Hi, we want a toy puppy for next year's range: soft plush, battery-driven, with a hand control on a cord, so a child of three or older can take it for a walk. One button makes it walk; another makes it stand and bark, lifting its head and opening its mouth. The tail wags in both cases. Let go and it stops. We're a brand, not a factory, so a contract maker will build it, 100,000 a year. It has to leave the factory at about 4 dollars without batteries, because it sells for 15.

It should walk at 40 mm/s or better on a wooden floor or short carpet, and bark at least 1.5 times a second. Power is two ordinary D cells (34.2 mm across, 61.5 mm long at most): 3 V, and no more than 1.8 W. Keep the dog within 230 mm long, 200 mm high and 120 mm wide, tail and ears included, and under 400 g, since it will get dropped on feet. The hand control has to suit a small hand: no longer than 155 mm and no thicker than 60 mm anywhere. Give the cord at least 0.6 m.

Children will be rough with it. It has to pass EN 71 and ASTM F963. Plan on 110 N pressed down on its back and a 90 N pull on the eyes and nose, and no way for fingers to get to the works. Somebody will also grab the tail and twist it while it's wagging, and that mustn't wreck the drive.

# The design

**What the puppy has to do**

The dog's pieces add up to about 350 g, or 3.4 N. If every paw slips at a friction of 0.5, the legs push 1.7 N through a paw throw of 11 to 13 mm: about 20 mN m at the crank. Lifting the front half of the dog on a 3 mm crank takes 1.7 × 3 = 5 mN m, a quarter turn later. Together they peak near 21 mN m. The 110 N press may land over one pair of legs, so each leg takes 55 N.

**Design decisions**

1. **The cells ride in the child's hand.** In the dog, two 95 g cells would bring 350 g to 540 g, over the limit, and raise the crank torque to about 32 mN m. End to end they fit a 39 mm barrel 137 mm long. Side by side they would need 68 mm, and the limit is 60.

2. **One motor, and its direction picks the act.** A second motor would need its own reduction of more than 50:1 and more cores in the cord, which the 4 dollar target cannot carry. Instead a 16-tooth idler sits on a swing arm round the distributor gear. A wave washer makes the arm drag round with it. Forward, the idler meets the walk gear; backward, it swings 40° to the bark gear. A boss on the arm stops at the ends of a slot in the frame, which sets the depth of mesh.

3. **The motor lies lengthwise.** A 130-size motor measures about 35 mm over its shaft, and the frame is 29 mm wide inside, so it cannot lie across. The price is a crown gear in the first stage.
   - Reduction: 32/10 × 40/10 × 44/10 = 56.3, then 24/20 makes 67.6. At 7,000 rpm the output turns at 104 rpm, or 1.7 strides or barks a second.
   - Torque: 0.8 mN m × 67.6 × 0.86⁵ (five meshes) = 25 mN m, against 21 needed.
   - Teeth beyond the crown: module 0.5, 3 mm wide, in acetal. At stall the last stage carries 79 mN m / 5 mm = 16 N, about 36 MPa at the idler's tooth root.

4. **Front legs step, hind legs rock.** A leg that only rocks on a fixed pin moves its paw back and forth at nearly one height, and gains ground poorly. So each front leg hangs on a crank pin of 3 mm throw, and its slot slides on a fixed rod 15 mm below. The paw then runs on an oval with a 20 mm stroke. A second crankshaft for the hind legs would need gears over 74 mm; a flat link from the same pin does it, and moves diagonal legs together. The legs lean up to 11.5°, so each walks on a rocker of 30 mm radius that is curved over 15° each way.

5. **Steel where a child leans.**
   - Hind axle, 2.5 mm: 55 N × 19.5 mm / 1.53 mm³ = 700 MPa, taken from the frame to the outer edge of the foot and ignoring the help of the body shell. Soft wire would bend, so it is bolt steel hardened to 32 HRC, which yields near 900 MPa.
   - Crankshaft, 3 mm: 55 N × 19.2 mm / 2.0 mm³ = 530 MPa at its flat, again to the outer edge of the foot. It is case-hardening steel, with a thin case on a tough core that yields above 600 MPa. Opposed flats on its ends set the cranks 180° apart without a jig.

6. **A snap for the bark.** A snail cam lifts a lever and lets it drop, and a spring slams the lever onto a bought squeaker. At the end of the drop the spring still gives about 2.5 N over the bellows, 29 mm from the pivot: 72 mN m. The bellows takes 1.4 N × 29 = 41, and the head about 15. A rod on the lever tips the head up. The jaw rests on the rim of the body shell, so the mouth opens without a drive of its own.

7. **The tail is driven ahead of the selector.** An eccentric on the distributor shaft wags it in both modes, 20° each way at 2.1 Hz. The tail's nylon lever grips its 2 mm wire by a press fit that should slip at 0.12 to 0.24 N m, before the push rod bows at an estimated 0.34.

8. **Hard shells under the plush.** Loose stuffing would get into open gears. Polystyrene shells of 1.2 to 1.5 mm carry 2 mm plush. A palate, a throat wall on the jaw and a slack cloth fold close the neck; the fold has 13 mm of slack where the nod takes 10. Eyes and nose have 4.5 mm stems with lock washers inside the head; 90 N puts 6 to 7 MPa on them.

9. **Reversing without electronics.** Two bronze leaves rest on the minus bridge, and each button presses its leaf onto plus. With both down, both motor leads are on plus and nothing is shorted. A resettable fuse holds 0.75 A and trips at 1.3 A, below the 1.5 A stall. Worn cells can slip under it, and fresh ones may too: a stalled motor and its cord pass 3 V / (2.0 + 0.12) Ω = 1.4 A at most, and the cells' own resistance lowers that. With the fuse alone, just under 1.3 A, 1.3² × 2.0 = 3.4 W would heat the motor under the plush for as long as a button is held. So a bimetal cut-out lies against the flat underside of the motor's can, in series with one core of the cord. It opens at 70 °C, before the polystyrene shells soften, and closes again once it has cooled. The can warms later than the windings, so I won't release the dog for tooling until a stall test on fresh and worn cells shows that the cut-out keeps the motor cool enough under the plush, and a long walk shows that it stays closed in ordinary play. The 0.2 mm² twisted pair loses about 0.07 V at 0.6 A. A crimped grip at each end holds the cord.

**How the pieces are made at 100,000 a year**

- Frame sides: 0.5 mm steel, pierced and blanked in one stroke so that all bearing holes stand true to each other. Cross plates tab into them.
- Leg plates, bark lever, neck bracket: stamped and bent steel channels.
- Gears, cams, spacers: moulded acetal, bored by core pins.
- Shells and leg forms: moulded HIPS. Jaw and hand unit: moulded ABS.
- Cranks and swing arm: zinc die castings. Each crank is cast in one with its pin, which saves a part and a joint.
- Pins: headed wire. Shafts and rods: wire cut to length. Motor pinion: turned and hobbed brass.
- Covers: plush panels, sewn. Linings, stuffing, tongue and tag: die-cut.
- Bought: motor, capacitor, thermal cut-out, squeaker, fuse, cord, chain, screws, push-on and lock washers.

**Assembly and service**

1. Glue the cut-out and its leads to the motor's can, clear of the tail rod, and solder one lead to a terminal. Press gears and cams on their shafts. Lay them with the motor, tail pivot and squeaker shelf in one frame side; close with the other and fold the tabs.
2. Pin on lever, jaw and neck bracket. Press on the cranks; add links and rods.
3. Solder the cord to the motor's free terminal and the cut-out's free lead, crimp its grip and run both modes bare from a bench supply.
4. Screw the body shells together, pull on the body cover, then hang the legs. Their washers go on through holes in the leg forms.
5. Pull on the socks and tail cover. Dress and close the head, sew the neck, and add the chain and tag.
6. Build the hand unit and solder the cord's other end to its leaves.

Only the cells can be changed by the user. The sewn and glued dog is not made for repair, which I accept at this price.

**Check against the brief**

- Length, height, width: met; about 206, 176 and 107 mm, against 230, 200 and 120.
- Dog under 400 g: met on estimate, to be weighed. The whole toy adds up to about 600 g with cells, of which the dog is about 350.
- Hand control: met; 137 mm long (155 allowed), 45 by 52 mm over hinges, catch and buttons (60 allowed).
- Cord: met; about 0.7 m, where 0.6 is asked.
- D cells, 3 V, 1.8 W: two cells give the 3 V. At the motor's rated load, 3 V × 0.6 A = 1.8 W is right at the limit, so the current has to be measured in both modes. Missed in a stall: the motor draws up to 3 V × 1.4 A = 4.2 W until the fuse trips, and the fuse may not trip at all, least of all on worn cells; then the thermal cut-out has to open (decision 9). I still have to ask the buyer whether the 1.8 W covers a stall; if it does, the supply needs a current limiter.
- Walking at 40 mm/s: to be tested on wood and short carpet. Without slip it is 2 × 20 mm × 1.73 = 69 mm/s, but I expect less, depending on grip. A slippery floor may miss the target, and on a grippy one the dog may wander. If wood proves too slippery, the bare polystyrene rockers need a facing with more grip.
- Barks: met at the motor's rated speed, 1.7 a second against 1.5; run-down cells will slow it, and below about 6,100 rpm it misses. A run of the finished dog from a bench supply has to show at what voltage that happens.
- Head, mouth, tail in both modes, stop on release: met by the layout.
- 110 N press: to be tested. Axle and crankshaft have the strength for 55 N a leg; an off-centre press, the shells, screw posts and cast cranks are unproven.
- 90 N pull, finger access, EN 71 and ASTM F963: to be tested.
- Twisted tail: to be tested; the slip torque varies with the nylon's moisture.
- 4 dollars: not costed, so open until contract makers have quoted. The single motor, stamped frame, one-piece cranks and switch without electronics serve it.

design.py (build123d, millimetres) builds the pieces and their assembly, and ends with product, the parts list, where each made piece names the folder of its shop programs. Its other words: bodies: what moves as one, the first standing still; joins: how the copies of a body hold; joints: a tree, each at 0 in the pose drawn; stops: copies that meet at the end of a range; loops: pins that close a linkage; couples: gears, screws, belts and cables; followers: pushed along until they touch; springs: their two ends; cables: drawn only; order: each copy with the way it comes from, and how far; show: about six seconds of the product at work; pushed: stays until it is moved on; slings: cloth or cord fast to two bodies; bends: pressed aside as the other moves; limbs: a latch, tab or flap that bends as part of its piece; yearly: how many are made in a year; spec: the ratings, loads, sizes and flows of such a product; drives: what moves each axis; balances: it walks, flies, swims or balances. Part 1 of 3:

FILE: design.py
"""Corded plush puppy: one reversing motor walks it or makes it bark, and wags its tail both ways."""

import math
from functools import cache

from build123d import *


# The dog is drawn from its right side: x forward, h up, s across toward its right flank.
SIDE = Plane.XZ.location
PLUSH, WALL, DRAFT, SLIM_DRAFT, SHUT_OFF = 2, 1.5, 1, 0.6, 3.5

# ---- Skin. Rows: station, from, to, half width, widest line; then fullness and the depths of the two round ends.
TORSO = (((-86, 33, 89, 27, 64), (-52, 27, 90, 29, 58), (-32, 24, 91, 29, 56), (-20, 24, 93, 29, 56), (-10, 24, 103, 29, 56),
          (3, 24, 118, 29, 57), (20, 26, 125, 29, 60), (52, 33, 123, 28, 72)), 2.6, 14, 15)
HEAD = (((-17, 76, 165, 31, 134), (20, 74, 171, 34, 135), (38, 80, 168, 32, 133), (49, 93, 159, 28, 130), (59, 101, 151, 25, 127),
         (88, 101, 150, 22, 126)), 2.4, 19, 17)
CHIN = (((42, 98, 120, 16, 109), (62, 97, 121, 17, 109), (81, 97, 121, 16, 109)), 2.3, 9, 12)
EAR = (((-36, -26, 26, 10, 0), (36, -26, 26, 10, 0)), 2.1, 31, 25)
TAIL = (((-52, 82, 105, 12, 95), (-33, 87, 108, 12, 98), (-22, 86, 111, 12, 98), (-11, 80, 106, 13, 92), (9, 76, 99, 12, 88)), 2.5, 8, 10)
FORE_LEG = (((-67, -12, 28, 15, 7), (-46, -13, 26, 15, 5), (-37, -17, 19, 14, 1), (-26, -23, 17, 15, -2), (15, -24, 18, 15, -2)), 2.3, 13, 24)
HIND_LEG = (((-58, -24, 27, 15, 1), (-37, -25, 26, 15, 0), (-27, -27, 18, 14, -4), (-17, -29, 18, 15, -5), (20, -30, 20, 15, -6)), 2.3, 13, 20)
FORE_PAW = (((-67, -12, 28, 12, 7), (-32, -13, 25, 11, 4)), 2.3, 13, 16)  # the paws' inner sides
HIND_PAW = (((-58, -24, 27, 12, 1), (-27, -24, 26, 11, 0)), 2.3, 13, 12)
NECK_H, SADDLE_H, BIB_X = 104, 63, 26  # edges of the body's panels
MOUTH_H, MUZZLE_X, BLAZE_X, BLAZE_S, BLAZE_H = 109, 49, 8, 12, 140
SLACK_X, SLACK_HIGH, SLACK_END = 47, (3.5, 7), (((53, 13), (55, 17)), ((48, 15.5), (50.5, 19)))  # the neck's fold: its end, its height at nape and throat, and its feet beside the jaw
CHIN_X, TAIL_RIM_H, TAIL_ROOT_X, TAIL_TIP_X = 55, 90, -18, -33
FLANK_S, LEG_S, LINING = 30, 31.5, 1
ARMHOLES = ((22, 57, 32, 38, 15), (-51, 50, 36, 42, 15))  # middle, length, height, corner radius
EAR_S, EAR_H, EAR_FLARE, EAR_MIDDLE, EAR_TILT = 16.5, 172, 36, (12, -32), 20
EYE_D, EYE_HIGH, EYE_H = 11, 3.5, 148
NOSE_D, NOSE_HIGH, NOSE_X, NOSE_TILT = 16, 6.5, 79, 42
STEM_D, STEM_LONG, STEM_BARB, STEM_CORE, EYE_GRIP, NOSE_GRIP, LOCK_WASHER = 4.5, 7.5, 0.3, 1.8, 3.85, 4.85, (10, 0.5)
FORE_WAD, HIND_WAD, WAD_T = (-6, 18, -58, -41), (-16, 17, -48, -32), 8  # the paws' stuffing
COLLAR = ((0, 94), (40, 90), (80, 84), (110, 79), (130, 79), (150, 89), (180, 96), (220, 95), (270, 93), (320, 94))  # bearing from the throat, height
COLLAR_X, LINK_LONG, LINK_WIDE, LINK_WIRE, LINK_PITCH, LINK_TWIST = 20, 5.6, 3.8, 1, 4, 20
TAG_D, TAG_T, TAG_LOBES, TAG_HOLE, TAG_HOLE_R = 30, 0.5, 8, 3, 10
TAG_X, TAG_H, TAG_S, TAG_TURN = -14, 68, 29.9, 40

# ---- Gear train, module 0.5
MODULE, BACKLASH, SHIFT, FACE = 0.5, 0.1, 0.3, 3
PINION_Z, CROWN_Z, MIDDLE_Z, DISTRIBUTOR_Z, SUN_Z, IDLER_Z, OUTPUT_Z = 10, 32, 40, 44, 20, 16, 24
CRANK_X, TRAIN_H, OUTPUT_SPAN, SWING = 24, 65, 17, 40
SHAFT_D, SHAFT_LONG, ROD_D, WIRE_D, RUN, TIGHT, LIGHT_PRESS, SEAT = 2, 31, 2.5, 1.2, 0.1, 0.03, 0.02, 5
MOTOR_S, CROWN_S, MIDDLE_S, DISTRIBUTOR_S, IDLER_S = 3.5, 0.3, 2.3, 5.8, 10  # the motor's axis, then the left face of each set of teeth
CROWN_IN, CROWN_OUT, CROWN_DISC, HUB_D, SLIM_HUB_D, HUB_S, THRUST_S, JOURNAL_S = 7.5, 9, 1.5, 5.4, 3.9, 14.3, 14.45, 6
CAN_LONG, CAN_WIDE, CAN_HIGH, NOSE_BOSS, TAIL_BOSS, MOTOR_SHAFT = 25, 20.1, 15.1, 6.15, 10, 9.5  # 130-size motor, FA-130 outline
MOTOR_SETBACK, PINION_FROM, PINION_LONG, PINION_BORE = 15.5, 5, 4, 1.95
CUT_OUT, CUT_OUT_AT, CUT_OUT_LEADS = (7.5, 20, 4), (-1, -9.5), 3.6  # its size, its middle on the underside of the can, and its leads' spacing
ARM_R, ARM_T, ARM_HUB, ARM_BOSS, WAVE_T = 3, 0.8, (4, 4), (3.4, 1.2), 0.5  # the arm's boss runs in the frame's slot
WEB, GATE_NOTCH = (18, 1.5), (2.8, 0.5)  # the recess that cores the distributor's wheel, and the notch in a hub's end: width and depth
IDLER_TAIL_D, GEAR_PIN_LONG, SMALL_HEAD, PIN_HEAD = 1.6, 32, (3.8, 0.7), (4.2, 0.8)

# ---- Frame
TIN, STEEL, FRAME_S, TAB, TAB_FOLD, SLOT_PLAY = 0.5, 0.8, 14.5, 4, 2.2, 0.2
FRAME = ((13, 119, 4), (8, 108, 8), (8, 81, 2), (-14, 81, 3), (-20, 75, 3), (-75.5, 74, 2), (-75.5, 63, 2), (-56, 51, 4), (-22, 51, 4), (-2, 41, 4), (28, 41, 3),
         (39.5, 53, 3), (39.5, 60, 3), (35, 81, 2), (22, 81, 2))
FRAME_WINDOWS = ((-55, -39, 60, 70), (-15, -2, 52, 59))  # they air the motor, and let grease in to the teeth
HORN_ROOT, HORN_TIP, HORN_WIDE = 4, 3, 5  # on top of the neck post, measured from where the jaw's pin meets it
CROSS_HIGH, EAR_WIDE, EAR_LONG = 10, 5, 4
SHELF_H, SHELF_TAB_X, SHELF_X = 77, 28, (8, 22, 34)
PIN_LONG, WASHER_D, SMALL_WASHER_D, WASHER_T = 33.5, 6.5, 6, 0.4

# ---- Legs
THROW, GUIDE_H, CRANKSHAFT_D, CRANK_FLAT, WALK_HUB = 3, 50, 3, 0.5, (6, 13.8)
CRANK_S, CRANK_SEAT, CRANK_T, CRANK_R, CRANK_PIN_D, CRANK_TIP = 15.3, 3.6, 4.6, 3.6, 4.5, 2.8
AXLE_X, AXLE_H, HIND_ARM, HIND_ARM_LEAN, LINK_CENTRES = -50, 55, 15, 15, 74.3
LINK_S, LINK_R, LINK_EYE_R, ROD_LONG, AXLE_LONG, SPACER_D, STUD_D = 20.1, 3.2, 4.4, 70, 87, 6.8, 4
PLATE_S, PLATE_END, PLATE_WIDE, PLATE_FLANGE = 32, 3.6, 10, 3.6
FORE_FLOOR, HIND_FLOOR, LEG_WALL = -60.5, -50.5, 1.2
FORE_RUNNER, HIND_RUNNER = (-9.5, 19, -65.7), (-19, 19, -55.5)  # heel, toe and lowest point
RUNNER_R, RUNNER_RAMP, RUNNER_WIDE = 30, 15, 3
FORE_SCREWS, HIND_SCREWS = (38, 52), (34, 44)  # down the plate from its pivot
LEG_POST_D, LEG_PILOT, SCREW_HOLE, HIP_D, HIP_S, ACCESS_D, SLIT_WIDE = 5.4, 8.5, 2.4, 6.6, 41.8, 8.5, 8

# ---- Bark, head and jaw
CAM_LOW, CAM_HIGH, CAM_DWELL, CAM_LIP, CAM_S, CAM_TOUCH, CAM_STEP = 3.5, 11, 36, (14, 0.4), -12.2, 42, 66
LEVER_PIVOT, LEVER_ROD, LEVER_S, LEVER_DROP, NIB_R = (-10, 77), (0, 92), 14.3, 13.6, 1.2
LEVER_CHEEK, PAD_X, PAD_WIDE = (-3.5, 10), 40, 18
BELLOWS_X, BELLOWS_D, BELLOWS_WAIST, BELLOWS_HIGH, BELLOWS_WALL, BELLOWS_NECK = 19, 26.5, 14.5, 20, 0.3, (10.6, 7)
BELLOWS_FOLDS, FOLD_CREST, FOLD_VALLEY, REED_LONG = 5, 1.6, 1.2, 5.5
BEAD = (0.4, 1.3, 3.5)  # on the neck, above the reed, where it can give: its height, and its crest and foot under the bellows
SPRING_X, SPRING_PIN, SPRING_D, SPRING_WIRE = 37.5, (36, 56), 4.5, 0.45
NECK_PIVOT, NECK_ROD_LONG, NECK_PEGS, BRACKET_X, BRACKET_WEB, BRACKET_S, NOD = (12, 106), 34, ((3, 126), (33, 124)), -4, (116, 130), 15.7, 15
JAW_PIVOT, JAW_H, JAW_T, JAW_X, JAW_S, JAW_TIP_R, JAW_CHEEK, GAPE = (28, 112), 105, 2.5, (18, 78.6), 14.3, 12, 2, 27
THROAT_X, THROAT_S, THROAT_H, JAW_RIB, JAW_RIB_PITCH = 51, 18, 121, (56, 72, 1.4, 4.6), 7  # ribs: from, to, root and height
HEAD_RIM_H, PALATE_H, BRACKET_WINDOW = 111.5, 109.5, (9, 26, 117, 126)
HEAD_POSTS, POST_D, HEAD_PEG_D, BRACKET_PEG = ((20, 156), (68, 130)), 4, 2, (4, 5.6, 1.8)  # the peg, its post and their core

# ---- Tail drive
TAIL_X, TAIL_ARM, TAIL_ARM_H, TAIL_CORE_D = -66, 9.5, 73.4, 2
ECCENTRIC, ECCENTRIC_D, ECCENTRIC_S, TAIL_ROD_H = 3.2, 10, (-8.2, -10.5), 76.8
KEEPER_D, KEEPER_T = 19, 0.8  # the flange of the shaft's collar; the bark cam turns past its back
HOOK_R, HOOK_TAIL, TAIL_PRESS = 2.4, 1, 0.07
TAIL_WEB_X, TAIL_BEARINGS, TAIL_WING_H, TAIL_FLANGE = -73, (62, 78.5), 69, 9
TAIL_CORE, TAIL_CORE_R, STUFFING_T = ((0, 59), (0, 94), (-22, 100), (-45, 98), (-45, 89.5), (-38, 91)), 3, 6

# ---- Body shells
SCREWS, SCREW_SEAT, SCREW_BOSS, SCREW_WELL, SCREW_PILOT = ((-12, 36), (-66, 46), (-40, 80), (41, 46)), 3, 4.6, 4.8, 1.7
CRANK_WINDOW, STUD_WINDOW, ROD_BOSS, CORD_X = 16, (-46, 38, 18, 18), 5.2, -15
BODY_RIM_H, NECK_LUG = 101, ((-2, 97), (60, 97), (60, JAW_H), (22, JAW_H, 2), (18, 110.5, 4), (7.5, 110.5, 4))  # the rim rises to carry the jaw, and round the neck pin

# ---- Hand unit: u along it, v toward its hinges, w toward its buttons
UNIT_AT, UNIT_ROLL, UNIT_LONG, UNIT_D, UNIT_WALL, UNIT_EDGE = (-5, -92, 22.4), 24, 137, 39, 2, 3
HINGE_V, HINGE_R, HINGE_U, HINGE_PIN, LID_OPEN = 22, 2.3, (33, 47, 61), 24, 235
CATCH_WIDE, CATCH_SLOT, CATCH_T, CATCH_LONG, CATCH_ROOT, CATCH_GAP, CATCH_R, BARB, BARB_LONG, CATCH_LIFT = 15, 5.6, 1, 12.5, 4, 0.2, 6, 1.15, 9.5, 6
SADDLE_U = (-42, -15, 12)
BLOCK_U, BLOCK_WIDE, BLOCK_W, BLOCK_WALL = 17, 25, 29, 1.6
CELL_D, CELL_LONG, CELL_PIP, CELL_PLUS_U = 34.2, 61.5, (8, 1.5), 65.8  # IEC R20
BOARD_W, BOARD_T, BOARD_U, BOARD_WIDE, STRIP_T = 19.3, 1.7, (20.3, 65), 20.6, 0.3
BRIDGE_U, CONTACT_U, UNIT_SCREW_U, LEAF_BEND_U, LEAF_ROOT_U, LEAF_V = 23.5, 37, 42.5, 54, 59.5, 6
LEAF_WIDE, LEAF_REACH, LEAF_RISE = 6, 23.5, 7
BUTTON_D, BUTTON_W, BUTTON_STEM, BUTTON_PLAY, BUTTON_TRAVEL = 7, 32, 2.2, 0.3, 1.3
FUSE = (6.9, 3)
MINUS_U, MINUS_SIZE, CELL_SPRING_D, CELL_SPRING_WIRE = -65.7, (20, 13, 6.5), 11, 0.8  # the plate: its width, and how far it reaches into case and lid
CORD_D, CORD_TWIST = 1.2, 18
CORD_GRIP, GRIP_IN_UNIT, GRIP_IN_DOG = (5, 2.8, 3), (62.8, 0, 24.8), (CORD_X, 87)
CORD_WAY = ((82, -91, 5), (101, -96, 4), (114, -87, 4), (104, -63, 8), (81, -54, 12), (52, -56, 13), (36, -55, 9), (42, -53, 5), (60, -53, 13), (80, -44, 14), (96, -16, 10), (89, 27, 6),
            (63, 58, 4), (20, 66, 3), (-3, 52, 3), (-5, 22, 3), (-14, 4, 3), (-45, -4, 3), (-74, -4, 6), (-93, 0, 20), (-100, 8, 42),
            (-90, 20, 70), (-70, 24, 93), (-50, 22, 102), (-30, 12, 106), (-19, 3, 105), (CORD_X, 0, 98))


# ---- Drawing aids

def at(x, h, s=0, turn=0):
    """A place in the dog, turned anticlockwise as seen from its right."""
    return SIDE * Location((x, h, s), (0, 0, turn))


def polar(r, angle, centre=(0, 0)):
    return (centre[0] + r * math.cos(math.radians(angle)), centre[1] + r * math.sin(math.radians(angle)))


def bearing(a, b):
    return math.degrees(math.atan2(b[1] - a[1], b[0] - a[0]))


def meeting(a, ra, b, rb, side):
    """The point ra from a and rb from b, left (1) or right (-1) of the line from a to b."""
    span = math.dist(a, b)
    return polar(ra, bearing(a, b) + side * math.degrees(math.acos((ra**2 + span**2 - rb**2) / (2 * ra * span))), a)


def zone(x=(-300, 300), h=(-300, 300), s=(-300, 300)):
    return Solid.make_box(x[1] - x[0], h[1] - h[0], s[1] - s[0], Plane((x[0], h[0], s[0])))


def rows_between(rows):
    """The length of a run of rows, and the row at any place along it, on curves that never overshoot."""
    steps = [math.hypot(b[0] - a[0], max(abs(v - u) for u, v in zip(a[1:4], b[1:4]))) for a, b in zip(rows, rows[1:])]
    rates = [[(v - u) / step for u, v in zip(a, b)] for a, b, step in zip(rows, rows[1:], steps)]
    slopes = [rates[0], *([2 * p * q / (p + q) if p * q > 0 else 0 for p, q in zip(a, b)] for a, b in zip(rates, rates[1:])), rates[-1]]

    def row(run):
        k = 0
        while k < len(steps) - 1 and run > steps[k]:
            run, k = run - steps[k], k + 1
        t, step = run / steps[k], steps[k]
        return [(1 + 2 * t) * (1 - t) ** 2 * a + t * (1 - t) ** 2 * step * p + t * t * (3 - 2 * t) * b + t * t * (t - 1) * step * q
                for a, b, p, q in zip(rows[k], rows[k + 1], slopes[k], slopes[k + 1])]
    return sum(steps), row


def round_end(row, depth):
    x, low, high, wide, mid = row
    return [(x + depth * (1 - math.sqrt(1 - f * f)), mid + (low - mid) * f, mid + (high - mid) * f, wide * f, mid)
            for f in (0.12, 0.2, 0.3, 0.4, 0.5, 0.6, 0.7, 0.8, 0.87, 0.93, 0.97, 0.99, 1)]


@cache
def sculpt(shape, depth=0, upright=False, stations=34, around=24):
    """A smooth solid lofted through the rows of a shape, along x or upright; depth takes it that far under the skin."""
    rows, full, start, end = shape
    length, row = rows_between([*round_end(rows[0], start), *rows[1:-1], *round_end(rows[-1], -end)[::-1]])

    def skin(run, turn):
        x, low, high, wide, mid = row(run)
        up, out = math.sin(turn), -math.cos(turn)
        r = (abs(up) ** full + abs(out) ** full) ** (-1 / full)
        return Vector(x, mid + r * up * (high - mid if up > 0 else mid - low), r * out * wide)

    sections = []
    for i in range(stations):
        run, points = length * i / (stations - 1), []
        for turn in (math.tau * k / around for k in range(around)):
            inward = (skin(run + 1, turn) - skin(run - 1, turn)).cross(skin(run, turn + 0.05) - skin(run, turn - 0.05)).normalized()
            points.append(skin(run, turn) + inward * depth)
        if i in (0, stations - 1):
            points = [Vector(sum(q.X for q in points) / around, p.Y, p.Z) for p in points]
        points = [Vector(p.Y, p.X, p.Z) if upright else p for p in points]
        sections.append(Wire([Edge.make_spline(points, periodic=True, parameters=list(range(around + 1)))]))
    return Solid.make_loft(sections)


def on_skin(shape, start, way, depth=0):
    """Where a ray from inside a shape comes out, and the skin's normal there."""
    hits = sculpt(shape, depth).find_intersection_points(Axis(start, way))
    return max(hits, key=lambda hit: (hit[0] - Vector(start)).dot(Vector(way)))


def other_hand(right):
    with BuildPart() as left:
        add(right.mirror(Plane.XY))
    return left.part


def boss(d, start, end, where=(0, 0), draft=0, mode=Mode.ADD):
    """A round feature along z on the piece in hand, d across at its start."""
    long, foot = abs(end - start), Plane((*where, start), z_dir=(0, 0, end - start))
    tip = d / 2 - long * math.tan(math.radians(draft))
    add(Solid.make_cone(d / 2, tip, long, foot) if draft else Solid.make_cylinder(d / 2, long, foot), mode=mode)


def bore(d, start, end, where=(0, 0), draft=0):
    boss(d, start, end, where, draft, Mode.SUBTRACT)


def rounded(corners):
    """The edges round a run of corners (x, y, radius), each rounded to its radius."""
    edges, ends = [], []
    for a, b, c in zip([corners[-1], *corners], corners, [*corners[1:], corners[0]]):
        p, back, on = Vector(b[:2]), (Vector(a[:2]) - Vector(b[:2])).normalized(), (Vector(c[:2]) - Vector(b[:2])).normalized()
        if len(b) < 3 or not b[2]:
            ends.append((p, p))
            continue
        half = math.radians(back.get_angle(on)) / 2
        ends.append((p + back * b[2] / math.tan(half), p + on * b[2] / math.tan(half)))
        edges.append(Edge.make_three_point_arc(ends[-1][0], p + (back + on).normalized() * b[2] * (1 / math.sin(half) - 1), ends[-1][1]))
    return edges + [Edge.make_line(a[1], b[0]) for a, b in zip(ends, [*ends[1:], ends[0]]) if (a[1] - b[0]).length > 1e-6]


def blank(corners, holes=(), windows=()):
    """A flat outline with round holes (x, y, d) and windows."""
    with BuildSketch() as flat:
        face = Face(Wire(rounded(corners)))
        add(face if face.normal_at().Z > 0 else -face)
        for x, y, d in holes:
            with Locations((x, y)):
                Circle(d / 2, mode=Mode.SUBTRACT)
        for window in windows:
            add(window, mode=Mode.SUBTRACT)
    return flat.sketch.face()


def oblong(x0, x1, y0, y1, r=0):
    return [(x0, y0, r), (x1, y0, r), (x1, y1, r), (x0, y1, r)]


def both_sides(half):
    """An outline that is symmetric about the x axis, from its upper half."""
    return [*half, *((p[0], -p[1], *p[2:]) for p in half[::-1])]


def allowance(t, angle=90, r=None):
    """The flat length that a bend takes; its inside radius is one thickness unless given."""
    r = r or t
    return math.radians(abs(angle)) * (r + (0.38 if r <= t else 0.43) * t)


@cache
def folded(pattern, upto=None):
    """A sheet piece from its pattern: blank, thickness, and bends (from, to, angle, radius), each of which lifts what lies to its left."""
    flat, t, bends = pattern()
    bends = [(Vector(a), Vector(b), Vector(0, 0, 1).cross(Vector(b) - Vector(a)).normalized() * allowance(t, angle, r), angle, r) for a, b, angle, r in bends[:upto]]
    strips = [Face(Wire.make_polygon([a - n / 2, b - n / 2, b + n / 2, a + n / 2])) for a, b, n, _, _ in bends]
    flats = (flat - strips).faces() if strips else [flat]
    places, solids = [Location() for _ in flats], []
    for a, b, n, angle, r in bends:
        parent, child = (min(range(len(flats)), key=lambda k: flats[k].distance_to((a + b) / 2 + n * way)) for way in (-0.55, 0.55))
        hinge = Axis(a - n / 2 + Vector(0, 0, t + r if angle > 0 else -r), (b - a) * angle)
        edge = Face(Wire.make_polygon([a - n / 2, b - n / 2, b - n / 2 + Vector(0, 0, t), a - n / 2 + Vector(0, 0, t)]))
        solids.append(places[parent] * Solid.revolve(edge, abs(angle), hinge))
        places[child] = places[parent] * Location(hinge.position) * Location((0, 0, 0), hinge.direction, abs(angle)) * Location(-hinge.position - n)
    with BuildPart() as piece:
        add([place * Solid.extrude(face, (0, 0, t)) for place, face in zip(places, flats)] + solids)
    return piece.part


def bent(d, corners, r):
    """A wire bent in the xy plane through its corners."""
    with BuildPart() as wire:
        with BuildLine() as path:
            FilletPolyline(*corners, radius=r)
        with BuildSketch(Plane(corners[0], z_dir=Vector(corners[1]) - Vector(corners[0]))):
            Circle(d / 2)
        sweep(path=path.wire())
    return wire.part


def turned(profile):
    """A round piece about z from its half section (r, z)."""
    with BuildPart() as piece:
        with BuildSketch(Plane.XZ):
            add(blank(profile))
        revolve(axis=Axis.Z)
    return piece.part


def tube(outside, inside, long):
    with BuildPart() as piece:
        boss(outside, 0, long)
        bore(inside, 0, long)
    return piece.part


def tooth_line(count, shift, less=0):
    """Involute teeth, the first on +x; less comes off all round."""
    pitch, pressure = MODULE * count / 2, math.radians(20)
    base, root, tip = pitch * math.cos(pressure), pitch - MODULE * (1.25 - shift) - less, pitch + MODULE * (1 + min(shift, shift / 3)) - less
    thick = MODULE * (math.pi / 2 + 2 * shift * math.tan(pressure)) - BACKLASH / 2 - 2.4 * less

    def flank(r, centre, side):
        lean = math.acos(min(base / r, 1))
        return polar(r, centre + side * math.degrees(thick / 2 / pitch + math.tan(pressure) - pressure - math.tan(lean) + lean))

    foot, edges = max(base, root), []
    for k in range(count):
        here, following = 360 * k / count, 360 * (k + 1) / count
        for side in (-1, 1):
            edges.append(Edge.make_three_point_arc(*(flank(r, here, side) for r in (foot, (foot + tip) / 2, tip))))
            if root < base:
                edges.append(Edge.make_line(flank(root, here, side), flank(base, here, side)))
        edges += [Edge.make_line(flank(tip, here, -1), flank(tip, here, 1)), Edge.make_line(flank(root, here, 1), flank(root, following, -1))]
    return Wire(edges)


def teeth(count, start, end, shift=0, draft=0):
    """A ring of teeth along z on the piece in hand."""
    foot = Pos(0, 0, start) * tooth_line(count, shift)
    if draft:
        add(Solid.make_loft([foot, Pos(0, 0, end) * tooth_line(count, shift, (end - start) * math.tan(math.radians(draft)))], ruled=True))
    else:
        add(Solid.extrude(Face(foot), (0, 0, end - start)))


def centres(a, b):
    return MODULE * (a + b) / 2


def meshing(turn, count, where, mate_count, mate_where):
    """How the mate must stand for its gaps to take the teeth of a gear that is turned so."""
    way = bearing(where, mate_where)
    return way + 180 + 180 / mate_count - (turn - way) * count / mate_count


# ---- Places that follow from the sizes

WALK = (CRANK_X, TRAIN_H)
GUIDE, AXLE = (CRANK_X, GUIDE_H), (AXLE_X, AXLE_H)
DISTRIBUTOR = (CRANK_X - OUTPUT_SPAN, TRAIN_H)
MIDDLE = (DISTRIBUTOR[0] - centres(PINION_Z, DISTRIBUTOR_Z), TRAIN_H)
CROWN = (MIDDLE[0] - centres(PINION_Z, MIDDLE_Z), TRAIN_H)
ARM_LONG = centres(SUN_Z, IDLER_Z)
IDLER = meeting(DISTRIBUTOR, ARM_LONG, WALK, centres(IDLER_Z, OUTPUT_Z), -1)
ARM_TURN = bearing(DISTRIBUTOR, IDLER)
BARK = polar(OUTPUT_SPAN, 2 * ARM_TURN - SWING, DISTRIBUTOR)
MOTOR_X = CROWN[0] - MOTOR_SETBACK
OUTER_S = FRAME_S + TIN
PAD_H = SHELF_H + TIN + BELLOWS_HIGH
ECCENTRIC_AT = (DISTRIBUTOR[0] - ECCENTRIC, TRAIN_H)
TAIL_TURN = math.degrees(math.asin(ECCENTRIC / TAIL_ARM))
TAIL_ROD_S = -TAIL_ARM * math.cos(math.radians(TAIL_TURN))
TAIL_HOOK = (TAIL_X - ECCENTRIC, TAIL_ROD_H)
EYE_R = (ECCENTRIC_D + WIRE_D) / 2 + RUN * 1.5
SPACER_LONG = PLATE_S - LINK_S - STEEL - 3 * RUN
STUD_ON_LEG = polar(HIND_ARM, HIND_ARM_LEAN - 90)
GUIDE_ON_LEG = (0, GUIDE_H - TRAIN_H)
FORE_POSTS, HIND_POSTS = ([polar(drop, lean - 90) for drop in drops] for drops, lean in ((FORE_SCREWS, 0), (HIND_SCREWS, HIND_ARM_LEAN)))
ARM_S = HUB_S - ARM_T


# ---- Plush. Each panel is the cloth between a form and the same form one thickness down, trimmed to its seams.

@cache
def torso_form(depth):
    """The torso with the two armholes that rise to meet the legs."""
    with BuildPart() as form:
        add(sculpt(TORSO, depth))
        with BuildSketch(Plane.XY.offset(1)):
            for x, h, long, high, corner in ARMHOLES:
                with Locations((x, h)):
                    RectangleRounded(long - 2 * depth, high - 2 * depth, corner - depth)
        extrude(amount=FLANK_S + 2 + depth)
    return form.part


EAR_PLACE = {side: Pos(0, EAR_H, side * EAR_S) * Rot(-side * EAR_FLARE, 0, 0) * Location((*EAR_MIDDLE, 0), (0, 0, EAR_TILT)) for side in (1, -1)}


@cache
def head_form(depth):
    """The head, flat where the ear lies on it."""
    with BuildPart() as form:
        add(sculpt(HEAD, depth))
        add(EAR_PLACE[1] * zone(s=(-300, -LINING - depth)), mode=Mode.INTERSECT)
    return form.part


def chin_form(depth):
    return sculpt(CHIN, depth, stations=22)


def ear_form(depth):
    return sculpt(EAR, depth, stations=26)


def tail_form(depth):
    return sculpt(TAIL, depth, stations=26)


def fore_form(depth):
    return sculpt(FORE_LEG, depth, upright=True, stations=28)


def hind_form(depth):
    return sculpt(HIND_LEG, depth, upright=True, stations=28)


@cache
def paw_form(shape, floor, depth):
    """The inner side of a paw, flat underneath."""
    with BuildPart() as form:
        add(sculpt(shape, depth, upright=True, stations=28))
        add(zone(h=(floor + depth, 300)), mode=Mode.INTERSECT)
    return form.part


def fore_paw_form(depth):
    return paw_form(FORE_PAW, FORE_FLOOR, depth)


def hind_paw_form(depth):
    return paw_form(HIND_PAW, HIND_FLOOR, depth)


@cache
def fold_form(depth):
    """An arch from the hem of the body's cover to the hem of the head's, which ends on each side of the jaw."""
    def hem(shape, way):
        return on_skin(shape, (COLLAR_X, NECK_H, 0), (math.cos(math.radians(way)), 0, math.sin(math.radians(way))), PLUSH - 0.3)[0]

    feet = [[Vector(x, NECK_H, s) for x, s in both] for both in SLACK_END] + [[hem(TORSO, way), hem(HEAD, way)] for way in range(40, 181, 14)]
    feet += [[Vector(p.X, p.Y, -p.Z) for p in both] for both in feet[-2::-1]]
    sections, sunk = [], Vector(0, -PLUSH - 1 - depth)
    for k, (inner, outer) in enumerate(feet):
        high, span = SLACK_HIGH[0] + (SLACK_HIGH[1] - SLACK_HIGH[0]) * abs(2 * k / (len(feet) - 1) - 1), outer - inner
        arch = [(inner + outer) / 2 + span.normalized() * (span.length / 2 - depth) * u + Vector(0, (high + 0.5 - depth) * v - 0.5) for u, v in (polar(1, way) for way in range(0, 181, 15))]
        sections.append(Wire([Edge.make_spline(arch, parameters=list(range(len(arch)))), *Wire.make_polygon([arch[-1], arch[-1] + sunk, arch[0] + sunk, arch[0]], close=False).edges()]))
    return Solid.make_loft(sections)


@cache
def panel(form, **seams):
    with BuildPart() as cloth:
        add(form(0))
        add(zone(**seams), mode=Mode.INTERSECT)
        add(form(PLUSH), mode=Mode.SUBTRACT)
    return cloth.part


def pierced(cloth, *seats):
    """A panel with the notches that the stems of eye and nose pass."""
    with BuildPart() as notched:
        add(cloth)
        add([stem_hole(seat) for seat in seats], mode=Mode.SUBTRACT)
    return notched.part


def make_neck_fold():
    """Slack cloth that closes the neck: 13 mm of it open out at the throat, where the full nod takes 10."""
    with BuildPart() as cloth:
        add(fold_form(0))
        add(zone(x=(-300, SLACK_X), h=(NECK_H, 300)), mode=Mode.INTERSECT)
        add(fold_form(LINING), mode=Mode.SUBTRACT)
    return cloth.part


def make_saddle_right():
    return panel(torso_form, x=(-300, BIB_X), h=(SADDLE_H, NECK_H), s=(0, FLANK_S))


def make_flank_right():
    return panel(torso_form, x=(-300, BIB_X), h=(0, SADDLE_H), s=(0, FLANK_S))


def make_bib_right():
    return panel(torso_form, x=(BIB_X, 300), h=(0, NECK_H), s=(0, FLANK_S))


def make_cheek_right():
    return pierced(panel(head_form, x=(-300, MUZZLE_X), h=(NECK_H, 300), s=(BLAZE_S, 300)), eye_seat())


def make_muzzle_right():
    return pierced(panel(head_form, x=(MUZZLE_X, 300), h=(MOUTH_H, 300), s=(0, 300)), eye_seat(), nose_seat())


def make_blaze():
    return panel(head_form, x=(BLAZE_X, MUZZLE_X), h=(BLAZE_H, 300), s=(-BLAZE_S, BLAZE_S))


def make_nape():
    return panel(head_form, x=(-300, BLAZE_X), h=(NECK_H, 300), s=(-BLAZE_S, BLAZE_S))


def make_chin():
    return panel(chin_form, x=(CHIN_X, 300), h=(0, JAW_H + JAW_T))


def make_ear_right():
    return panel(ear_form, s=(0, 300))


def lining(form, *openings):
    """The flat cloth that closes a form's open side."""
    flat = section(form(0), Plane.XY, mode=Mode.PRIVATE).face()
    with BuildSketch() as cloth:
        add(flat if flat.normal_at().Z > 0 else -flat)
        for opening in openings:
            add(opening, mode=Mode.SUBTRACT)
    return cloth.sketch.face(), LINING, []


def leg_lining(form, floor, lean, lower_pin, posts):
    """Slit from the top down past the leg's two pins, so that the sewn sock pulls on from below; the screws' heads lie in its holes."""
    slit = Rot(0, 0, lean) * blank(oblong(-SLIT_WIDE / 2, SLIT_WIDE / 2, -lower_pin - SLIT_WIDE / 2, 50, SLIT_WIDE / 2 - 0.5))
    return lining(form, slit, blank(oblong(-50, 50, -100, floor)), *(Pos(*p) * Face(Wire.make_circle(LEG_POST_D / 2)) for p in posts))


def ear_lining_pattern():
    return lining(ear_form)


def fore_lining_pattern():
    return leg_lining(fore_form, FORE_FLOOR, 0, TRAIN_H - GUIDE_H + THROW, FORE_POSTS)


def hind_lining_pattern():
    return leg_lining(hind_form, HIND_FLOOR, HIND_ARM_LEAN, HIND_ARM, HIND_POSTS)


def make_ear_lining():
    return folded(ear_lining_pattern)


def make_fore_lining():
    return folded(fore_lining_pattern)


def make_hind_lining():
    return folded(hind_lining_pattern)


def make_tail_root_right():
    return panel(tail_form, x=(TAIL_ROOT_X, 300), h=(TAIL_RIM_H, 300), s=(0, 300))


def make_tail_sleeve_right():
    return panel(tail_form, x=(TAIL_TIP_X, TAIL_ROOT_X), s=(0, 300))


def make_tail_tip_right():
    return panel(tail_form, x=(-300, TAIL_TIP_X), s=(0, 300))


def make_fore_sleeve_right():
    return panel(fore_form, h=(FORE_FLOOR, 300), s=(0, 300))


def make_hind_sleeve_right():
    return panel(hind_form, h=(HIND_FLOOR, 300), s=(0, 300))


def make_fore_paw_left():
    return panel(fore_paw_form, s=(0, 300))


def make_hind_paw_left():
    return panel(hind_paw_form, s=(0, 300))


def make_saddle_left():
    return other_hand(make_saddle_right())


def make_flank_left():
    return other_hand(make_flank_right())


def make_bib_left():
    return other_hand(make_bib_right())


def make_cheek_left():
    return other_hand(make_cheek_right())


def make_muzzle_left():
    return other_hand(make_muzzle_right())


def make_ear_left():
    return other_hand(make_ear_right())


def make_tail_root_left():
    return other_hand(make_tail_root_right())


def make_tail_sleeve_left():
    return other_hand(make_tail_sleeve_right())


def make_tail_tip_left():
    return other_hand(make_tail_tip_right())


def make_fore_sleeve_left():
    return other_hand(make_fore_sleeve_right())


def make_hind_sleeve_left():
    return other_hand(make_hind_sleeve_right())


def make_fore_paw_right():
    return other_hand(make_fore_paw_left())


def make_hind_paw_right():
    return other_hand(make_hind_paw_left())


# ---- Trim

def make_eye():
    """A glassy dome on a thick stem, whose barb stands behind a lock washer inside the head's shell."""
    r, lock = STEM_D / 2, -EYE_GRIP - LOCK_WASHER[1]
    with BuildPart() as eye:
        with BuildSketch(Plane.XZ):
            with BuildLine():
                Polyline((0, EYE_HIGH), (0, 0), (EYE_D / 2, 0), (EYE_D / 2, 0.6))
                TangentArc((0, EYE_HIGH), (EYE_D / 2, 0.6), tangent=(1, 0))
            make_face()
            add(blank([(0, 0), (EYE_D / 2, 0), (r, -0.1, 0.5), (r, lock), (r + STEM_BARB, lock), (r - STEM_BARB, 0.1 - STEM_LONG), (0, -STEM_LONG)]))
        revolve(axis=Axis.Z)
    return eye.part


@cache
def eye_seat(side=1):
    point, normal = on_skin(HEAD, (MUZZLE_X, EYE_H, 0), (0, 0, side))
    return Plane(point, z_dir=normal).offset(-0.3)


@cache
def nose_seat():
    point, _ = on_skin(HEAD, (NOSE_X, HEAD[0][-1][4], 0), (0, 1, 0))
    return Plane(point, x_dir=(0, 0, 1), z_dir=polar(1, 90 - NOSE_TILT)).offset(-0.7)


def stem_hole(seat, play=0):
    return Solid.make_cylinder((STEM_D + play) / 2, 12, seat.offset(-10))


def make_nose():
    """Its stem lies between the head's two shells, with a lock washer behind them."""
    with BuildPart() as nose:
        with BuildSketch(Plane.XZ):
            with BuildLine():
                for depth in (0, WALL):
                    TangentArc((0, NOSE_HIGH - depth), (NOSE_D / 2 - depth, 0), tangent=(1, 0))
                Line((0, NOSE_HIGH), (0, NOSE_HIGH - WALL))
                Line((NOSE_D / 2, 0), (NOSE_D / 2 - WALL, 0))
            make_face()
        revolve(axis=Axis.Z)
        boss(STEM_D, 0, NOSE_HIGH - 1, draft=-3)
        boss(STEM_D, 0, -STEM_LONG)
        chamfer(nose.edges().sort_by(Axis.Z)[0], 0.4)
        bore(STEM_CORE, -STEM_LONG, NOSE_HIGH - WALL, draft=SLIM_DRAFT)
    return nose.part


def make_lock_washer():
    return tube(LOCK_WASHER[0], STEM_D - 0.04, LOCK_WASHER[1])


def tongue_pattern():
    return blank(oblong(58, 79, -5.5, 5.5, 5)), 1, []


def make_tongue():
    return folded(tongue_pattern)


def fore_wad_pattern():
    return blank(oblong(*FORE_WAD, 7.5)), WAD_T, []


def make_fore_stuffing():
    return folded(fore_wad_pattern)


def hind_wad_pattern():
    return blank(oblong(*HIND_WAD, 7.5)), WAD_T, []


def make_hind_stuffing():
    return folded(hind_wad_pattern)


def stuffing_pattern():
    return blank([(2, 91, 1), (0, 95.5, 3), (-23, 106, 8), (-48, 102, 4), (-48, 86, 4), (-24, 89, 8)]), STUFFING_T, []


def make_tail_stuffing():
    return folded(stuffing_pattern)


def tag_pattern():
    """A scalloped card disc."""
    corners = []
    for k in range(TAG_LOBES):
        corners += [(*polar(TAG_D / 2 + 1.1, 360 * k / TAG_LOBES), 7), (*polar(TAG_D / 2 - 1.3, 360 * (k + 0.5) / TAG_LOBES), 0)]
    return blank(corners, [(TAG_HOLE_R, 0, TAG_HOLE)]), TAG_T, []


def make_tag():
    return folded(tag_pattern)


def collar_line(above):
    seats = [on_skin(TORSO, (COLLAR_X, h, 0), (math.cos(math.radians(way)), 0, math.sin(math.radians(way)))) for way, h in COLLAR]
    return Edge.make_spline([point + normal * above for point, normal in seats], periodic=True)


def make_collar():
    """A closed curb chain, as it lies round the neck."""
    line, beyond = collar_line(LINK_WIRE * 0.7), collar_line(5 * LINK_WIRE)
    count = 2 * round(line.length / LINK_PITCH / 2)
    with BuildPart() as link:
        with BuildSketch():
            SlotOverall(LINK_LONG, LINK_WIDE)
            SlotOverall(LINK_LONG - 2 * LINK_WIRE, LINK_WIDE - 2 * LINK_WIRE, mode=Mode.SUBTRACT)
        extrude(amount=LINK_WIRE / 2, both=True)
    with BuildPart() as chain:
        links = []
        for k in range(count):
            point, along = line @ (k / count), line % (k / count)
            out = beyond.closest_points(Vertex(point))[0] - point
            out -= along * along.dot(out)
            links.append(Plane(point, x_dir=along, z_dir=out).location * Rot(LINK_TWIST * (-1) ** k, 0, 0) * link.part)
        add(links)
    return chain.part


# ---- Shells

def shell_half(form, wall=WALL):
    """Starts the piece in hand as the right half of a shell that lies under the plush."""
    add(form(PLUSH))
    add(zone(s=(0, 300)), mode=Mode.INTERSECT)
    add(form(PLUSH + wall), mode=Mode.SUBTRACT)


def stand_on(form, features):
    """Adds features that run out to the wall of a shell, and ends them inside that wall."""
    with BuildPart() as inside:
        for feature in features:
            boss(*feature)
        add(form(PLUSH + WALL / 2), mode=Mode.INTERSECT)
    return inside.part


def bare_torso(depth):
    return sculpt(TORSO, depth)


def trimmed(x=(-300, 300), h=(-300, 300)):
    """A cut across a shell's wall, with draft."""
    with BuildPart() as cutter:
        with BuildSketch(Plane.XY.offset(-1)):
            add(blank(oblong(*x, *h)))
        extrude(amount=45, taper=-SHUT_OFF)
    return cutter.part


def body_openings():
    """The neck, which leaves a lug beside the neck pin and a rest for the jaw, and the windows for the crank pin and the link stud."""
    with BuildPart() as lug:
        with BuildSketch(Plane.XY.offset(-1)):
            add(blank(NECK_LUG))
        extrude(amount=45, taper=SHUT_OFF)
    with BuildPart() as windows:
        boss(CRANK_WINDOW, 18, FLANK_S, WALK, -SHUT_OFF)
        with BuildSketch(Plane.XY.offset(12)):
            with Locations(STUD_WINDOW[:2]):
                RectangleRounded(*STUD_WINDOW[2:], 5)
        extrude(amount=FLANK_S, taper=-SHUT_OFF)
    return [trimmed(h=(BODY_RIM_H, 200)) - lug.part, *windows.solids()]


def body_notches():
    """Where the tail's core and the cord pass the seam."""
    return [Solid.make_cylinder(d / 2, 25, Plane((x, 80, -0.3), z_dir=(0, 1, 0))) for x, d in ((TAIL_X, TAIL_CORE_D + 2), (CORD_X, 3 * CORD_D))]


@cache
def body_shell():
    with BuildPart() as shell:
        shell_half(bare_torso)
        add(body_openings(), mode=Mode.SUBTRACT)
        for rod in (GUIDE, AXLE):
            widest = on_skin(TORSO, (*rod, 0), (0, 0, 1))[0].Z - PLUSH - WALL / 2
            boss(ROD_BOSS, widest, OUTER_S + RUN, rod, DRAFT)
            boss(ROD_BOSS, widest, PLATE_S - 2 * RUN, rod, DRAFT)
            bore(ROD_D + RUN, PLATE_S, OUTER_S, rod, -SLIM_DRAFT)
        add(body_notches(), mode=Mode.SUBTRACT)
    return shell.part


def neck_stop(pin_end):
    """A boss on the lug; it takes a knock on the side of the head off the frame's thin posts."""
    return stand_on(bare_torso, [(ROD_BOSS - 0.4, BRACKET_S + pin_end + 2 * RUN, FLANK_S, NECK_PIVOT, -DRAFT)])


def make_body_shell_right():
    with BuildPart() as shell:
        add([body_shell(), neck_stop(PIN_HEAD[1])])
        add(stand_on(bare_torso, [(SCREW_WELL + 2.4, 0, FLANK_S, screw, -SLIM_DRAFT) for screw in SCREWS]))
        for screw in SCREWS:
            bore(SCREW_WELL, SCREW_SEAT, FLANK_S, screw, -SLIM_DRAFT)
            bore(2.5, 0, SCREW_SEAT, screw)
            bore(SCREW_BOSS + 2 * RUN, 0, 1, screw)
    return shell.part


def make_body_shell_left():
    with BuildPart() as shell:
        add([body_shell(), neck_stop(WASHER_T)])
        bore(ROD_D + 0.4, BRACKET_S, PIN_LONG - BRACKET_S + 0.3, NECK_PIVOT)
        add(stand_on(bare_torso, [(SCREW_BOSS, -1, FLANK_S, screw, -SLIM_DRAFT) for screw in SCREWS]))
        for screw in SCREWS:
            bore(SCREW_PILOT, -1, 8, screw)
            bore(2.4, 8, FLANK_S, screw, -SLIM_DRAFT)
    return other_hand(shell.part)


def floored(solid, floor):
    """A form cut off at a floor that has draft."""
    with BuildPart() as form:
        add(solid)
        add(Pos(0, floor) * Rot(-DRAFT, 0, 0) * zone(h=(0, 300)), mode=Mode.INTERSECT)
    return form.part


@cache
def head_core(depth):
    """The head, with the palate that roofs the mouth."""
    return floored(head_form(depth), PALATE_H + depth - PLUSH)


def neck_opening():
    """Its rim stays 4 mm off the body's cloth at the full nod."""
    return trimmed((-300, CHIN_X), (0, HEAD_RIM_H))


def nose_notch():
    return stem_hole(nose_seat(), RUN)


@cache
def head_shell():
    peg, post, core = BRACKET_PEG
    eye = eye_seat().offset(0.3 - PLUSH - WALL / 2).origin
    with BuildPart() as shell:
        shell_half(head_core)
        add(neck_opening(), mode=Mode.SUBTRACT)
        add(stand_on(head_form, [(POST_D, 0, 40, p, -SLIM_DRAFT) for p in HEAD_POSTS] + [(post, BRACKET_S + RUN, 40, p, -SLIM_DRAFT) for p in NECK_PEGS]))
        for p in NECK_PEGS:
            boss(peg, BRACKET_S + RUN, BRACKET_S - 2, p, DRAFT)
            bore(core, BRACKET_S - 2, BRACKET_S + 12, p, SLIM_DRAFT)
        bore(STEM_D + 3 * STEM_BARB, eye.Z - 5, eye.Z + 5, (eye.X, eye.Y))
        add(nose_notch(), mode=Mode.SUBTRACT)
    return shell.part


def make_head_shell_right():
    with BuildPart() as shell:
        add(head_shell())
        for post in HEAD_POSTS:
            boss(HEAD_PEG_D, 0, -3, post, DRAFT)
    return shell.part


def make_head_shell_left():
    with BuildPart() as shell:
        add(head_shell())
        for post in HEAD_POSTS:
            bore(HEAD_PEG_D + RUN, 0, 5, post, DRAFT)
    return other_hand(shell.part)


@cache
def fore_core(depth):
    return floored(fore_form(depth), FORE_FLOOR + depth - PLUSH)


@cache
def hind_core(depth):
    return floored(hind_form(depth), HIND_FLOOR + depth - PLUSH)


POST_SEAT = PLATE_S + STEEL - LEG_S


def leg_shell(form, floor, runner, posts, washers):
    """Starts a leg's moulding: the rocker that it walks on, posts for its two screws, and holes through which its washers are pushed on."""
    heel, toe, low = runner
    ramp = math.radians(RUNNER_RAMP)
    apex = low - RUNNER_R * (1 / math.cos(ramp) - 1)
    shell_half(form, LEG_WALL)
    ends = [(x, apex + abs(x) * math.tan(ramp), 0.8) for x in (heel, toe)]
    add(Solid.extrude(blank([(heel, floor + 0.3), ends[0], (0, apex, RUNNER_R), ends[1], (toe, floor + 0.3)]), (0, 0, RUNNER_WIDE)))
    add(stand_on(form, [(LEG_POST_D, POST_SEAT, 20, p, -SLIM_DRAFT) for p in posts]))
    for p in posts:
        bore(SCREW_PILOT + RUN / 2, POST_SEAT, POST_SEAT + LEG_PILOT, p, SLIM_DRAFT)
    for p in washers:
        bore(ACCESS_D, 0, 20, p)


@cache
def make_fore_form_right():
    with BuildPart() as shell:
        leg_shell(fore_core, FORE_FLOOR, FORE_RUNNER, FORE_POSTS, [(0, 0), GUIDE_ON_LEG])
    return shell.part


def make_fore_form_left():
    return other_hand(make_fore_form_right())


@cache
def make_hind_form_right():
    """Its hub lengthens the hip's bearing to 10 mm; the axle's washer lies in a well at the hub's end."""
    end = HIP_S - LEG_S
    with BuildPart() as shell:
        leg_shell(hind_core, HIND_FLOOR, HIND_RUNNER, HIND_POSTS, [STUD_ON_LEG])
        add(stand_on(hind_core, [(HIP_D, POST_SEAT, end, (0, 0), -SLIM_DRAFT), (ACCESS_D + 2 * LEG_WALL, end - LEG_WALL, 20, (0, 0), -DRAFT)]))
        bore(ACCESS_D, end, 20, draft=-DRAFT)
        bore(ROD_D + RUN, end, POST_SEAT, draft=-SLIM_DRAFT)
    return shell.part


def make_hind_form_left():
    return other_hand(make_hind_form_right())


# ---- Frame: two like sides, tabbed together by the motor's plates, the shelf and the tail's bracket

def frame_pattern():
    wide, long = TIN + SLOT_PLAY, TAB + SLOT_PLAY
    upright = [(MOTOR_X + TIN / 2, TRAIN_H), (MOTOR_X - CAN_LONG - TIN / 2, TRAIN_H), (TAIL_WEB_X + TIN / 2, TAIL_WING_H)]
    slots = [blank(oblong(x - wide / 2, x + wide / 2, h - long / 2, h + long / 2)) for x, h in upright]
    slots.append(blank(oblong(SHELF_TAB_X - long / 2, SHELF_TAB_X + long / 2, SHELF_H - SLOT_PLAY / 2, SHELF_H + TIN + SLOT_PLAY / 2)))
    with BuildSketch() as swing_slot:
        with BuildLine() as middle:
            CenterArc(DISTRIBUTOR, ARM_LONG, ARM_TURN - SWING + 0.5, SWING - 1)
        SlotArc(middle.wire(), ARM_BOSS[0] + SLOT_PLAY)
    way = bearing(NECK_PIVOT, JAW_PIVOT) + NOD
    touch = polar(ROD_D / 2, way + 90, polar(math.dist(NECK_PIVOT, JAW_PIVOT), way, NECK_PIVOT))
    tip = polar(HORN_TIP, way, touch)
    horn = [(*polar(-HORN_ROOT, way, touch), 2), (*tip, 1.5), (*polar(HORN_WIDE, way + 90, tip), 3)]  # steel on steel, it ends the nod
    holes = [(*WALK, CRANKSHAFT_D + RUN), *((*p, SHAFT_D + RUN) for p in (CROWN, MIDDLE, DISTRIBUTOR, BARK))]
    holes += [(*p, ROD_D + RUN) for p in (GUIDE, AXLE, LEVER_PIVOT, SPRING_PIN, NECK_PIVOT)]
    return blank([*FRAME, *horn], holes, [*slots, swing_slot.sketch, *(blank(oblong(*window, 2)) for window in FRAME_WINDOWS)]), TIN, []


def make_frame_side():
    return folded(frame_pattern)


TAB_LINE = OUTER_S - 0.3 + allowance(TIN) / 2
TAB_TIP = TAB_LINE + allowance(TIN) / 2 + TAB_FOLD


def tab(x, side=1, tip=TAB_TIP):
    """The corners of a tab that passes through a frame side, anticlockwise."""
    return [(x + side * way * TAB / 2, side * y, r) for way, y, r in ((1, FRAME_S, 0), (1, tip, 0.8), (-1, tip, 0.8), (-1, FRAME_S, 0))]


def tab_bends(x, angle):
    return [((x - side * TAB / 2, side * TAB_LINE), (x + side * TAB / 2, side * TAB_LINE), angle, TIN) for side in (1, -1)]


def motor_plate_pattern():
    high = CROSS_HIGH / 2
    corners = [(high, FRAME_S), *tab(0, 1, OUTER_S + 1), (-high, FRAME_S), (-high, -FRAME_S), *tab(0, -1, OUTER_S + 1), (high, -FRAME_S)]
    return blank(corners, [(0, MOTOR_S, NOSE_BOSS + RUN)]), TIN, []


def make_motor_plate():
    return folded(motor_plate_pattern)


def motor_strap_pattern():
    """Takes the motor's rear boss; two ears lie on the flats of its can."""
    high, root = CROSS_HIGH / 2, CAN_HIGH / 2 + RUN - TIN
    line, tip = root + allowance(TIN) / 2, root + allowance(TIN) + EAR_LONG
    near, far = MOTOR_S - EAR_WIDE / 2, MOTOR_S + EAR_WIDE / 2
    edge = [(high, -FRAME_S), (high, -6), (root - 0.3, -3), (root - 0.3, near), (tip, near, 1), (tip, far, 1), (root - 0.3, far), (root - 0.3, 10), (high, 13), (high, FRAME_S)]
    corners = [*edge, *tab(0), *((-p[0], *p[1:]) for p in edge[::-1]), *tab(0, -1)]
    ears = [((line, far), (line, near), 90, TIN), ((-line, near), (-line, far), 90, TIN)]
    return blank(corners, [(0, MOTOR_S, TAIL_BOSS + RUN)]), TIN, ears + tab_bends(0, -90)


def make_motor_strap():
    return folded(motor_strap_pattern)


def shelf_pattern():
    back, shoulder, front = SHELF_X
    edge = [(shoulder, FRAME_S), (shoulder, 12.5), (back, 10, 4)]
    corners = [(front, FRAME_S), *tab(SHELF_TAB_X), *both_sides(edge), *tab(SHELF_TAB_X, -1), (front, -FRAME_S)]
    return blank(corners, [(BELLOWS_X, 0, BELLOWS_NECK[0] + RUN)]), TIN, tab_bends(SHELF_TAB_X, 90)


def make_shelf():
    return folded(shelf_pattern)


def tail_bracket_pattern():
    """Drawn on its web, x upward; the two flanges carry the tail's core."""
    half, bend = TAIL_FLANGE / 2, allowance(TIN)
    low, high = TAIL_BEARINGS[0] + 2 * TIN, TAIL_BEARINGS[1] - 2 * TIN
    reach = bend + TAIL_X - TAIL_WEB_X - 2 * TIN
    under, over = TAIL_WING_H - 4, TAIL_WING_H + 4
    corners = [(high + reach + 3, -half, 3), (high + reach + 3, half, 3), (over, half, 0.5), (over, FRAME_S), *tab(TAIL_WING_H), (under, FRAME_S), (under, half, 0.5),
               (low - reach - 3, half, 3), (low - reach - 3, -half, 3), (under, -half, 0.5), (under, -FRAME_S), *tab(TAIL_WING_H, -1), (over, -FRAME_S), (over, -half, 0.5)]
    flanges = [((high + bend / 2, half), (high + bend / 2, -half), 90, TIN), ((low - bend / 2, -half), (low - bend / 2, half), 90, TIN)]
    return blank(corners, [(x, 0, TAIL_CORE_D + 2 * RUN) for x in (high + reach, low - reach)]), TIN, flanges + tab_bends(TAIL_WING_H, 90)


def make_tail_bracket():
    return folded(tail_bracket_pattern)

# ---- Motor and gears

def make_motor_can():
    with BuildPart() as can:
        with BuildSketch():
            Circle(CAN_WIDE / 2)
            Rectangle(CAN_HIGH, CAN_WIDE, mode=Mode.INTERSECT)
        extrude(amount=-CAN_LONG)
        chamfer(can.edges().group_by(Axis.Z)[0], 0.5)
        boss(NOSE_BOSS, 0, 1.6)
        boss(TAIL_BOSS, -CAN_LONG, -CAN_LONG - 2)
        with Locations(*((CAN_HIGH / 2, side * 5, 3 - CAN_LONG) for side in (1, -1))):
            Box(4, 0.4, 2)
        bore(13, -4, 4 - CAN_LONG)
        bore(SHAFT_D + RUN / 2, 1.6, -CAN_LONG - 1)
    return can.part


def make_motor_rotor():
    with BuildPart() as rotor:
        boss(SHAFT_D, MOTOR_SHAFT, -CAN_LONG - 0.9)
        boss(12.4, -4.1, 4.1 - CAN_LONG)
    return rotor.part


def dipped_disc(d, thick):
    with BuildPart() as disc:
        boss(d, 0, thick)
        fillet(disc.edges().filter_by(GeomType.CIRCLE), 0.8)
    return disc.part


def make_capacitor():
    return dipped_disc(4.5, 2.2)


def make_thermal_cut_out():
    """It lies across the underside of the motor's can, ahead of the hind axle."""
    with BuildPart() as cut_out:
        Box(*CUT_OUT, align=(Align.CENTER, Align.CENTER, Align.MIN))
        fillet(cut_out.edges().filter_by(Axis.Y), 0.8)
    return cut_out.part


def make_pinion():
    with BuildPart() as pinion:
        teeth(PINION_Z, 0, PINION_LONG, SHIFT)
        bore(PINION_BORE, 0, PINION_LONG)
    return pinion.part


def running_bore():
    """The long bearing of a gear that is free on its pin, with a drafted lead-in at each end."""
    bore(SHAFT_D + RUN, -JOURNAL_S, JOURNAL_S)
    bore(SHAFT_D + RUN, JOURNAL_S, HUB_S, draft=-SLIM_DRAFT)
    bore(SHAFT_D + RUN, -JOURNAL_S, -THRUST_S, draft=-SLIM_DRAFT)


def gate_notch(end):
    """It sinks the gate's stub below the end of a hub that seats or rubs."""
    wide, deep = GATE_NOTCH
    add(zone(x=(0, 300), h=(-wide / 2, wide / 2), s=(end - deep, end + deep)), mode=Mode.SUBTRACT)


def make_crown_gear():
    """It runs free on its pin. The teeth push it to the left, where its hub bears on the frame and so sets the depth of mesh."""
    deep, slope = MODULE * 2.25 - 0.1, math.tan(math.radians(20))
    root = MODULE * math.pi / 4 + 1.25 * MODULE * slope - BACKLASH
    with BuildPart() as crown:
        boss(2 * CROWN_OUT + 0.4, CROWN_S, CROWN_S - CROWN_DISC, draft=DRAFT)
        with BuildSketch(Plane.YZ.offset(CROWN_IN)):
            Polygon((-root, CROWN_S), (root, CROWN_S), (root - deep * slope, CROWN_S + deep), (deep * slope - root, CROWN_S + deep), align=None)
        tooth = extrude(amount=CROWN_OUT - CROWN_IN, mode=Mode.PRIVATE)
        with PolarLocations(0, CROWN_Z):
            add(tooth)
        teeth(PINION_Z, CROWN_S, MIDDLE_S + FACE + 0.5, SHIFT, SLIM_DRAFT)
        boss(SLIM_HUB_D, MIDDLE_S + FACE, HUB_S, draft=SLIM_DRAFT)
        boss(HUB_D, CROWN_S - CROWN_DISC, -THRUST_S, draft=SLIM_DRAFT)
        running_bore()
        gate_notch(-THRUST_S)
    return crown.part


def make_middle_gear():
    with BuildPart() as gear:
        teeth(MIDDLE_Z, MIDDLE_S, MIDDLE_S + FACE, -SHIFT)
        teeth(PINION_Z, MIDDLE_S + FACE, DISTRIBUTOR_S + FACE + 0.5, SHIFT, SLIM_DRAFT)
        boss(SLIM_HUB_D, DISTRIBUTOR_S + FACE, HUB_S, draft=SLIM_DRAFT)
        boss(HUB_D, MIDDLE_S, -THRUST_S, draft=SLIM_DRAFT)
        running_bore()
        gate_notch(-THRUST_S)
    return gear.part


def make_distributor():
    """It and the tail crank are pressed on the shaft's knurl until their hubs meet; the swing arm's hub lies in its recess."""
    top = ARM_S - RUN
    with BuildPart() as gear:
        teeth(DISTRIBUTOR_Z, DISTRIBUTOR_S, DISTRIBUTOR_S + FACE, -SHIFT)
        teeth(SUN_Z, DISTRIBUTOR_S + FACE, top)
        bore(WEB[0], DISTRIBUTOR_S, DISTRIBUTOR_S + WEB[1], draft=DRAFT)
        boss(HUB_D, DISTRIBUTOR_S + WEB[1], 0, draft=SLIM_DRAFT)
        bore(ARM_HUB[0] + 5 * RUN, top, ARM_S - ARM_HUB[1] - 2 * RUN, draft=DRAFT)
        bore(SHAFT_D - LIGHT_PRESS, 0, top)
        gate_notch(0)
    return gear.part


def make_idler():
    with BuildPart() as gear:
        teeth(IDLER_Z, IDLER_S, IDLER_S + FACE)
        bore(SHAFT_D + RUN, IDLER_S, IDLER_S + FACE)
    return gear.part


def output_gear(shaft, hub, start, end):
    with BuildPart() as gear:
        teeth(OUTPUT_Z, IDLER_S, IDLER_S + FACE)
        boss(hub, IDLER_S, start, draft=SLIM_DRAFT)
        boss(hub, IDLER_S + FACE, end, draft=DRAFT)
        bore(shaft - LIGHT_PRESS, start, end)
    return gear.part


def make_walk_gear():
    """Its hub stays clear of the frame: the two cranks locate the shaft."""
    return output_gear(CRANKSHAFT_D, WALK_HUB[0], MIDDLE_S + FACE, WALK_HUB[1])


def make_bark_gear():
    """It and the cam are pressed on the shaft's knurl until their hubs meet."""
    with BuildPart() as gear:
        add(output_gear(SHAFT_D, HUB_D, 0, HUB_S))
        gate_notch(0)
    return gear.part


def rod_profile(d, long):
    return [(0, -long / 2), (d / 2 - 0.3, -long / 2), (d / 2, 0.3 - long / 2), (d / 2, long / 2 - 0.3), (d / 2 - 0.3, long / 2), (0, long / 2)]


def make_gear_shaft():
    """Knurled in its middle only."""
    return turned(rod_profile(SHAFT_D, SHAFT_LONG))


def make_shaft_collar():
    """A loose spacer whose flange covers the whole orbit of the tail rod's eye, and so keeps it on its eccentric."""
    with BuildPart() as collar:
        boss(KEEPER_D, ECCENTRIC_S[1], ECCENTRIC_S[1] - KEEPER_T, draft=DRAFT)
        boss(HUB_D + 0.4, ECCENTRIC_S[1], -HUB_S, draft=DRAFT)
        bore(SHAFT_D + RUN, 0, -HUB_S)
    return collar.part
